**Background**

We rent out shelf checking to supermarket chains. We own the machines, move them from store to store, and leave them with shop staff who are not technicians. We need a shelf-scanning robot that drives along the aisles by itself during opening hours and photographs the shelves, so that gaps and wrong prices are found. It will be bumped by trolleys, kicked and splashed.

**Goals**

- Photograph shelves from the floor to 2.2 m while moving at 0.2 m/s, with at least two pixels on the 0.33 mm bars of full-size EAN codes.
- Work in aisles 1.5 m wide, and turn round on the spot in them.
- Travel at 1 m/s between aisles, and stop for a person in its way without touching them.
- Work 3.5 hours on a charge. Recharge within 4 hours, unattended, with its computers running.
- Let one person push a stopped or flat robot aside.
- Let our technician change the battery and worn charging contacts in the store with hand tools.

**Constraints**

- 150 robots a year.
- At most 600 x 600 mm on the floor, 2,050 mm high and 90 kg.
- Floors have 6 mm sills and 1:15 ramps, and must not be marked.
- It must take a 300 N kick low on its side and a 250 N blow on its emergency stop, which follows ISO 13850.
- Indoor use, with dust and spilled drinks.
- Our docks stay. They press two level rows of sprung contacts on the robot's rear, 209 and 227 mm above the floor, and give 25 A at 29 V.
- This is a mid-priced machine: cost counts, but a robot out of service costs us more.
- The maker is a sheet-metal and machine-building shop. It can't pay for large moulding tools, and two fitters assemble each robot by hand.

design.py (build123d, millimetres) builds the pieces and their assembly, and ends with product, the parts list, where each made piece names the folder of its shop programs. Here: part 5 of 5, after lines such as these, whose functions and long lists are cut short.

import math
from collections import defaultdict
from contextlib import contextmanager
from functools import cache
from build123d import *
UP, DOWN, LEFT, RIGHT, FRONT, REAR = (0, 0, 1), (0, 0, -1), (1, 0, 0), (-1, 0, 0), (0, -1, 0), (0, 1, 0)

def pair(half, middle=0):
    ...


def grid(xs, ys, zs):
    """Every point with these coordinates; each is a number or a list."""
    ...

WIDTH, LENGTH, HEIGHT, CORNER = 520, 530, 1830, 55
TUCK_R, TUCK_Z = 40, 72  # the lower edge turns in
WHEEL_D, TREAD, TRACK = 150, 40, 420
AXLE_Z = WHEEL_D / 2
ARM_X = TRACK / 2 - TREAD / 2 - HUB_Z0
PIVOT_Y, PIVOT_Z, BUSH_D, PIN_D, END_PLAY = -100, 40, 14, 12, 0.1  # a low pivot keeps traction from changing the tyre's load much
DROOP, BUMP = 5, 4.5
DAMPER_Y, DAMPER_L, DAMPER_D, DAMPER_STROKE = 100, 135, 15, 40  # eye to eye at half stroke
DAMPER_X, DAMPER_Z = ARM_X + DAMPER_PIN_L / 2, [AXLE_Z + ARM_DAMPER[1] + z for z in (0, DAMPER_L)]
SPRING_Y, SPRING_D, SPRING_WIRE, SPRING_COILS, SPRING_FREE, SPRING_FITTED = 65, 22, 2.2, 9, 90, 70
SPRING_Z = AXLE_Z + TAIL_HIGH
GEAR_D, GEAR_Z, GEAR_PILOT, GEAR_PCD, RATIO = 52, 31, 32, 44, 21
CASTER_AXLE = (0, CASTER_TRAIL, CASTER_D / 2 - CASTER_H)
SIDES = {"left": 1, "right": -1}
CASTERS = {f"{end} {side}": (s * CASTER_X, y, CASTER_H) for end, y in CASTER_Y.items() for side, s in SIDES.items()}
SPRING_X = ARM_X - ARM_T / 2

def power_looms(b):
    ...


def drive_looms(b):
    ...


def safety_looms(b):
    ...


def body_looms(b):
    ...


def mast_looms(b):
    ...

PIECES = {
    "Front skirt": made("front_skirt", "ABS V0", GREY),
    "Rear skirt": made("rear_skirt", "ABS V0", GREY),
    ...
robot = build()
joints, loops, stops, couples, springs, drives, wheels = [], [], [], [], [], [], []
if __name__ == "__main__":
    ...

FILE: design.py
    for k, (side, s) in enumerate(SIDES.items(), 1):
        arm, wheel, rotor, middle = f"{side} arm", f"{side} wheel", f"{side} rotor", (s * TRACK / 2, 0, AXLE_Z)
        joints += [{"name": arm, "type": "hinge", "on": "chassis", "moves": arm, "at": (s * SPRING_X, PIVOT_Y, PIVOT_Z), "axis": LEFT, "range": [-DROOP, BUMP]},
                   {"name": wheel, "type": "hinge", "on": arm, "moves": wheel, "at": middle, "axis": LEFT},
                   {"name": rotor, "type": "hinge", "on": arm, "moves": rotor, "at": (s * (ARM_X - GEAR_Z), 0, AXLE_Z), "axis": LEFT}]
        damper, piston, (foot, head) = f"{side} damper", f"{side} piston", grid(s * DAMPER_X, DAMPER_Y, DAMPER_Z)
        joints += [{"name": damper, "type": "hinge", "on": "chassis", "moves": damper, "at": head, "axis": LEFT},
                   {"name": piston, "type": "slide", "on": damper, "moves": piston, "at": foot, "axis": UP, "range": pair(DAMPER_STROKE / 2)}]
        loops.append({"between": [piston, arm], "at": foot, "axis": LEFT})
        stops += [{"joint": arm, "at": -DROOP, "between": [f"Swing arm-{k}", f"Droop buffer-{k}"]},
                  {"joint": arm, "at": BUMP, "between": [f"Buffer-{k}", f"Spring seat-{k}"]}]
        couples.append({"follows": rotor, "drive": wheel, "ratio": RATIO, "between": [f"Reducer sun-{k}", f"Reducer carrier-{k}"], "unit": True})
        springs.append({"copy": f"Spring-{k}", "from": [arm, (s * SPRING_X, SPRING_Y, SPRING_Z)], "to": ["chassis", (s * SPRING_X, SPRING_Y, SPRING_Z + SPRING_FITTED)]})
        # The spring gives 3.4 N/mm x 20 mm x 165 / 100 = 112 N at the tyre, and the drive's weight 44 N more; the casters carry 515 N.
        # A pair of them lifts at about 85 Nm in pitch and 62 Nm at the least toward the mast; the dampers set them down again at under 0.1 m/s.
        # The driver ramps at 0.5 m/s2, or 1 in a quick stop; the brakes give 140 N and hold on 9 degrees.
        # 0.48 Nm x 21 x 0.9 at 3000 / 21 rpm
        drives.append({"joint": wheel, "by": [f"Motor stator-{k}", f"Motor rotor-{k}"], "rated": 9, "peak": 20, "speed": 857, "brake": True})
        wheels.append([wheel, f"Tyre-{k}"])
    for k, (name, point) in enumerate(CASTERS.items(), 1):
        joints += [{"name": f"{name} swivel", "type": "hinge", "on": "chassis", "moves": f"{name} fork", "at": point, "axis": UP},
                   {"name": f"{name} caster", "type": "hinge", "on": f"{name} fork", "moves": f"{name} caster", "at": tuple(Vector(point) + CASTER_AXLE), "axis": LEFT}]
        wheels.append([f"{name} caster", f"Caster wheel-{k}"])

    product = {
        "name": "Shelf-scanning retail robot",
        "yearly": 150,
        "pieces": PIECES,
        "bodies": robot.bodies,
        "joins": robot.joins,
        "joints": joints,
        "loops": loops,
        "stops": stops,
        "couples": couples,
        "springs": springs,
        "drives": drives,
        "rolls": {"along": FRONT, "wheels": wheels},  # it also steers, by the difference of its wheels' speeds

        # Light:  112 LEDs, 83 W; from 760 mm their lenses lay a stripe 490 mm wide. Each LED sheds 0.5 W through pours, vias and the pad,
        #         about 20 K/W, into a rail at about 50 C.
        # Optics: 16 mm lenses see 27 degrees, and the two 25 mm lenses at the top 18. From 760 mm they cover the shelves from the floor to
        #         2450 mm with 0.09 to 0.16 mm a pixel, so that a 0.33 mm bar gets two pixels or more. 0.3 ms of exposure blur 0.06 mm.
        # Air:    the mast's fan draws through grille, filter mat and plenum, and blows down along the lamp rails. Two fans draw that air, with
        #         more from the hood's slots, over the computers, and blow it through the fan wall's duct out of the rear vents.
        #         The thermistor on a lamp rail calls for a clean mat at 60 C, and has the lamps dimmed at 70 C (Lamp feed).
        # BAT     25.6 V, 29 A: battery, 35 A fuse behind the hatch, main switch, bus block (Battery lead, Switch loop).
        # DOCK+   29 V, 25 A: strips, ideal diode, battery side of the main switch (Dock lead, Charging lead). The pack fills in 3.6 h with
        #         the computers at work, or in 2.4 h switched off. Its gauge reports charge, current and temperature on CAN (Battery signals).
        # DRIVE+  25.6 V, 16 A, 27 A for seconds: BAT through the contactor to the motor driver's power stage (Drive supply). The driver feeds
        #         each motor and brake, and reads its Hall sensors and encoder (Left drive, Right drive); it hangs on CAN (Drive signals).
        # PRECHARGE 0.55 A at first: the relay charges the driver's 2 mF through 47 ohm for 0.5 s before it closes the contactor (Contactor lead).
        # STANDBY 25.6 V, 0.5 A: the pack's 1 A output, which stays on after its main output has cut out at 5%. It reaches the driver's brake
        #         release input only while the stop button is out and the spring-return key is held, which also opens both stop channels.
        # SAFE+   1 A: the safety relay and both scanners (Relay supply), and the driver's logic and encoders, which no stop cuts (Drive signals).
        # GPU+ 4.7 A, NAV+ 2 A, LAMP+ 4 A: like SAFE+, BAT through the power board's fuses, to the computers (Power loom) and the control
        #         board's two dimmers (Board link, Lamp feed, Lamp links).
        # +12V    0.85 A: power board, to router and display (Power loom).
        # AUX12   1.3 A: power board, to the control board, three fans (Control loom, Upper fan lead, Camera loom) and the light band (Band lead).
        # USB 5 V: the graphics computer feeds the shelf cameras, the navigation computer the obstacle sensors and the loudspeaker's amplifier.
        # Fields: the two scanners see all round. From both wheels' encoder and Hall pulses the relay picks their field set (Front field,
        #         Rear field): the outline alone at rest and on the side that it leaves, a circle of 450 mm radius for a turn on the spot, and in
        #         the way of travel 400 mm up to 0.3 m/s and 1050 mm above. It trips on more than 0.3 m/s in reverse.
        # Stop:   a field, the button and the key each reach the relay on two channels. QUICK_STOP falls at once and the driver ramps down;
        #         TORQUE1 and TORQUE2 fall at rest, or after 1.2 s, and the brakes close. After a field stop the contactor stays closed, and the
        #         robot may leave by any way whose field is free. Button, key or a fault also drop COIL, and need the mirror contact and a reset.
        # Service: four screws free a side skirt. Bus block, contactor, precharge resistor and charge diode lie behind the left one, the motor
        #         driver and both drives' plugs behind the right one.
        "harnesses": [loom for looms in (power_looms, drive_looms, safety_looms, body_looms, mast_looms) for loom in looms(robot)],
        "order": robot.order,
        "show": [{"light": True, "seconds": 0.5},
                 {"move": {"roll": 700}, "seconds": 3.5, "steady": True},
                 {"move": {"roll": 600, **{f"{name} swivel": 180 for name in CASTERS}}, "seconds": 1},
                 {"move": {"roll": 400}, "seconds": 1.5}],
        "spec": {"size": [WIDTH, LENGTH, HEIGHT], "grams": 84000, "volts": 25.6, "watts": 385, "run_hours": 3.5,
                 # A drive's peak torque, a kick on the skirt, and a blow on the stop button
                 "loads": [{"joint": "left wheel", "newton_metres": 20}, {"on": "Side skirt-2", "newtons": 300, "way": LEFT, "at": (-WIDTH / 2, 0, TUCK_Z + 10)},
                           {"on": "Stop button-1", "newtons": 250, "way": FRONT}]},
    }
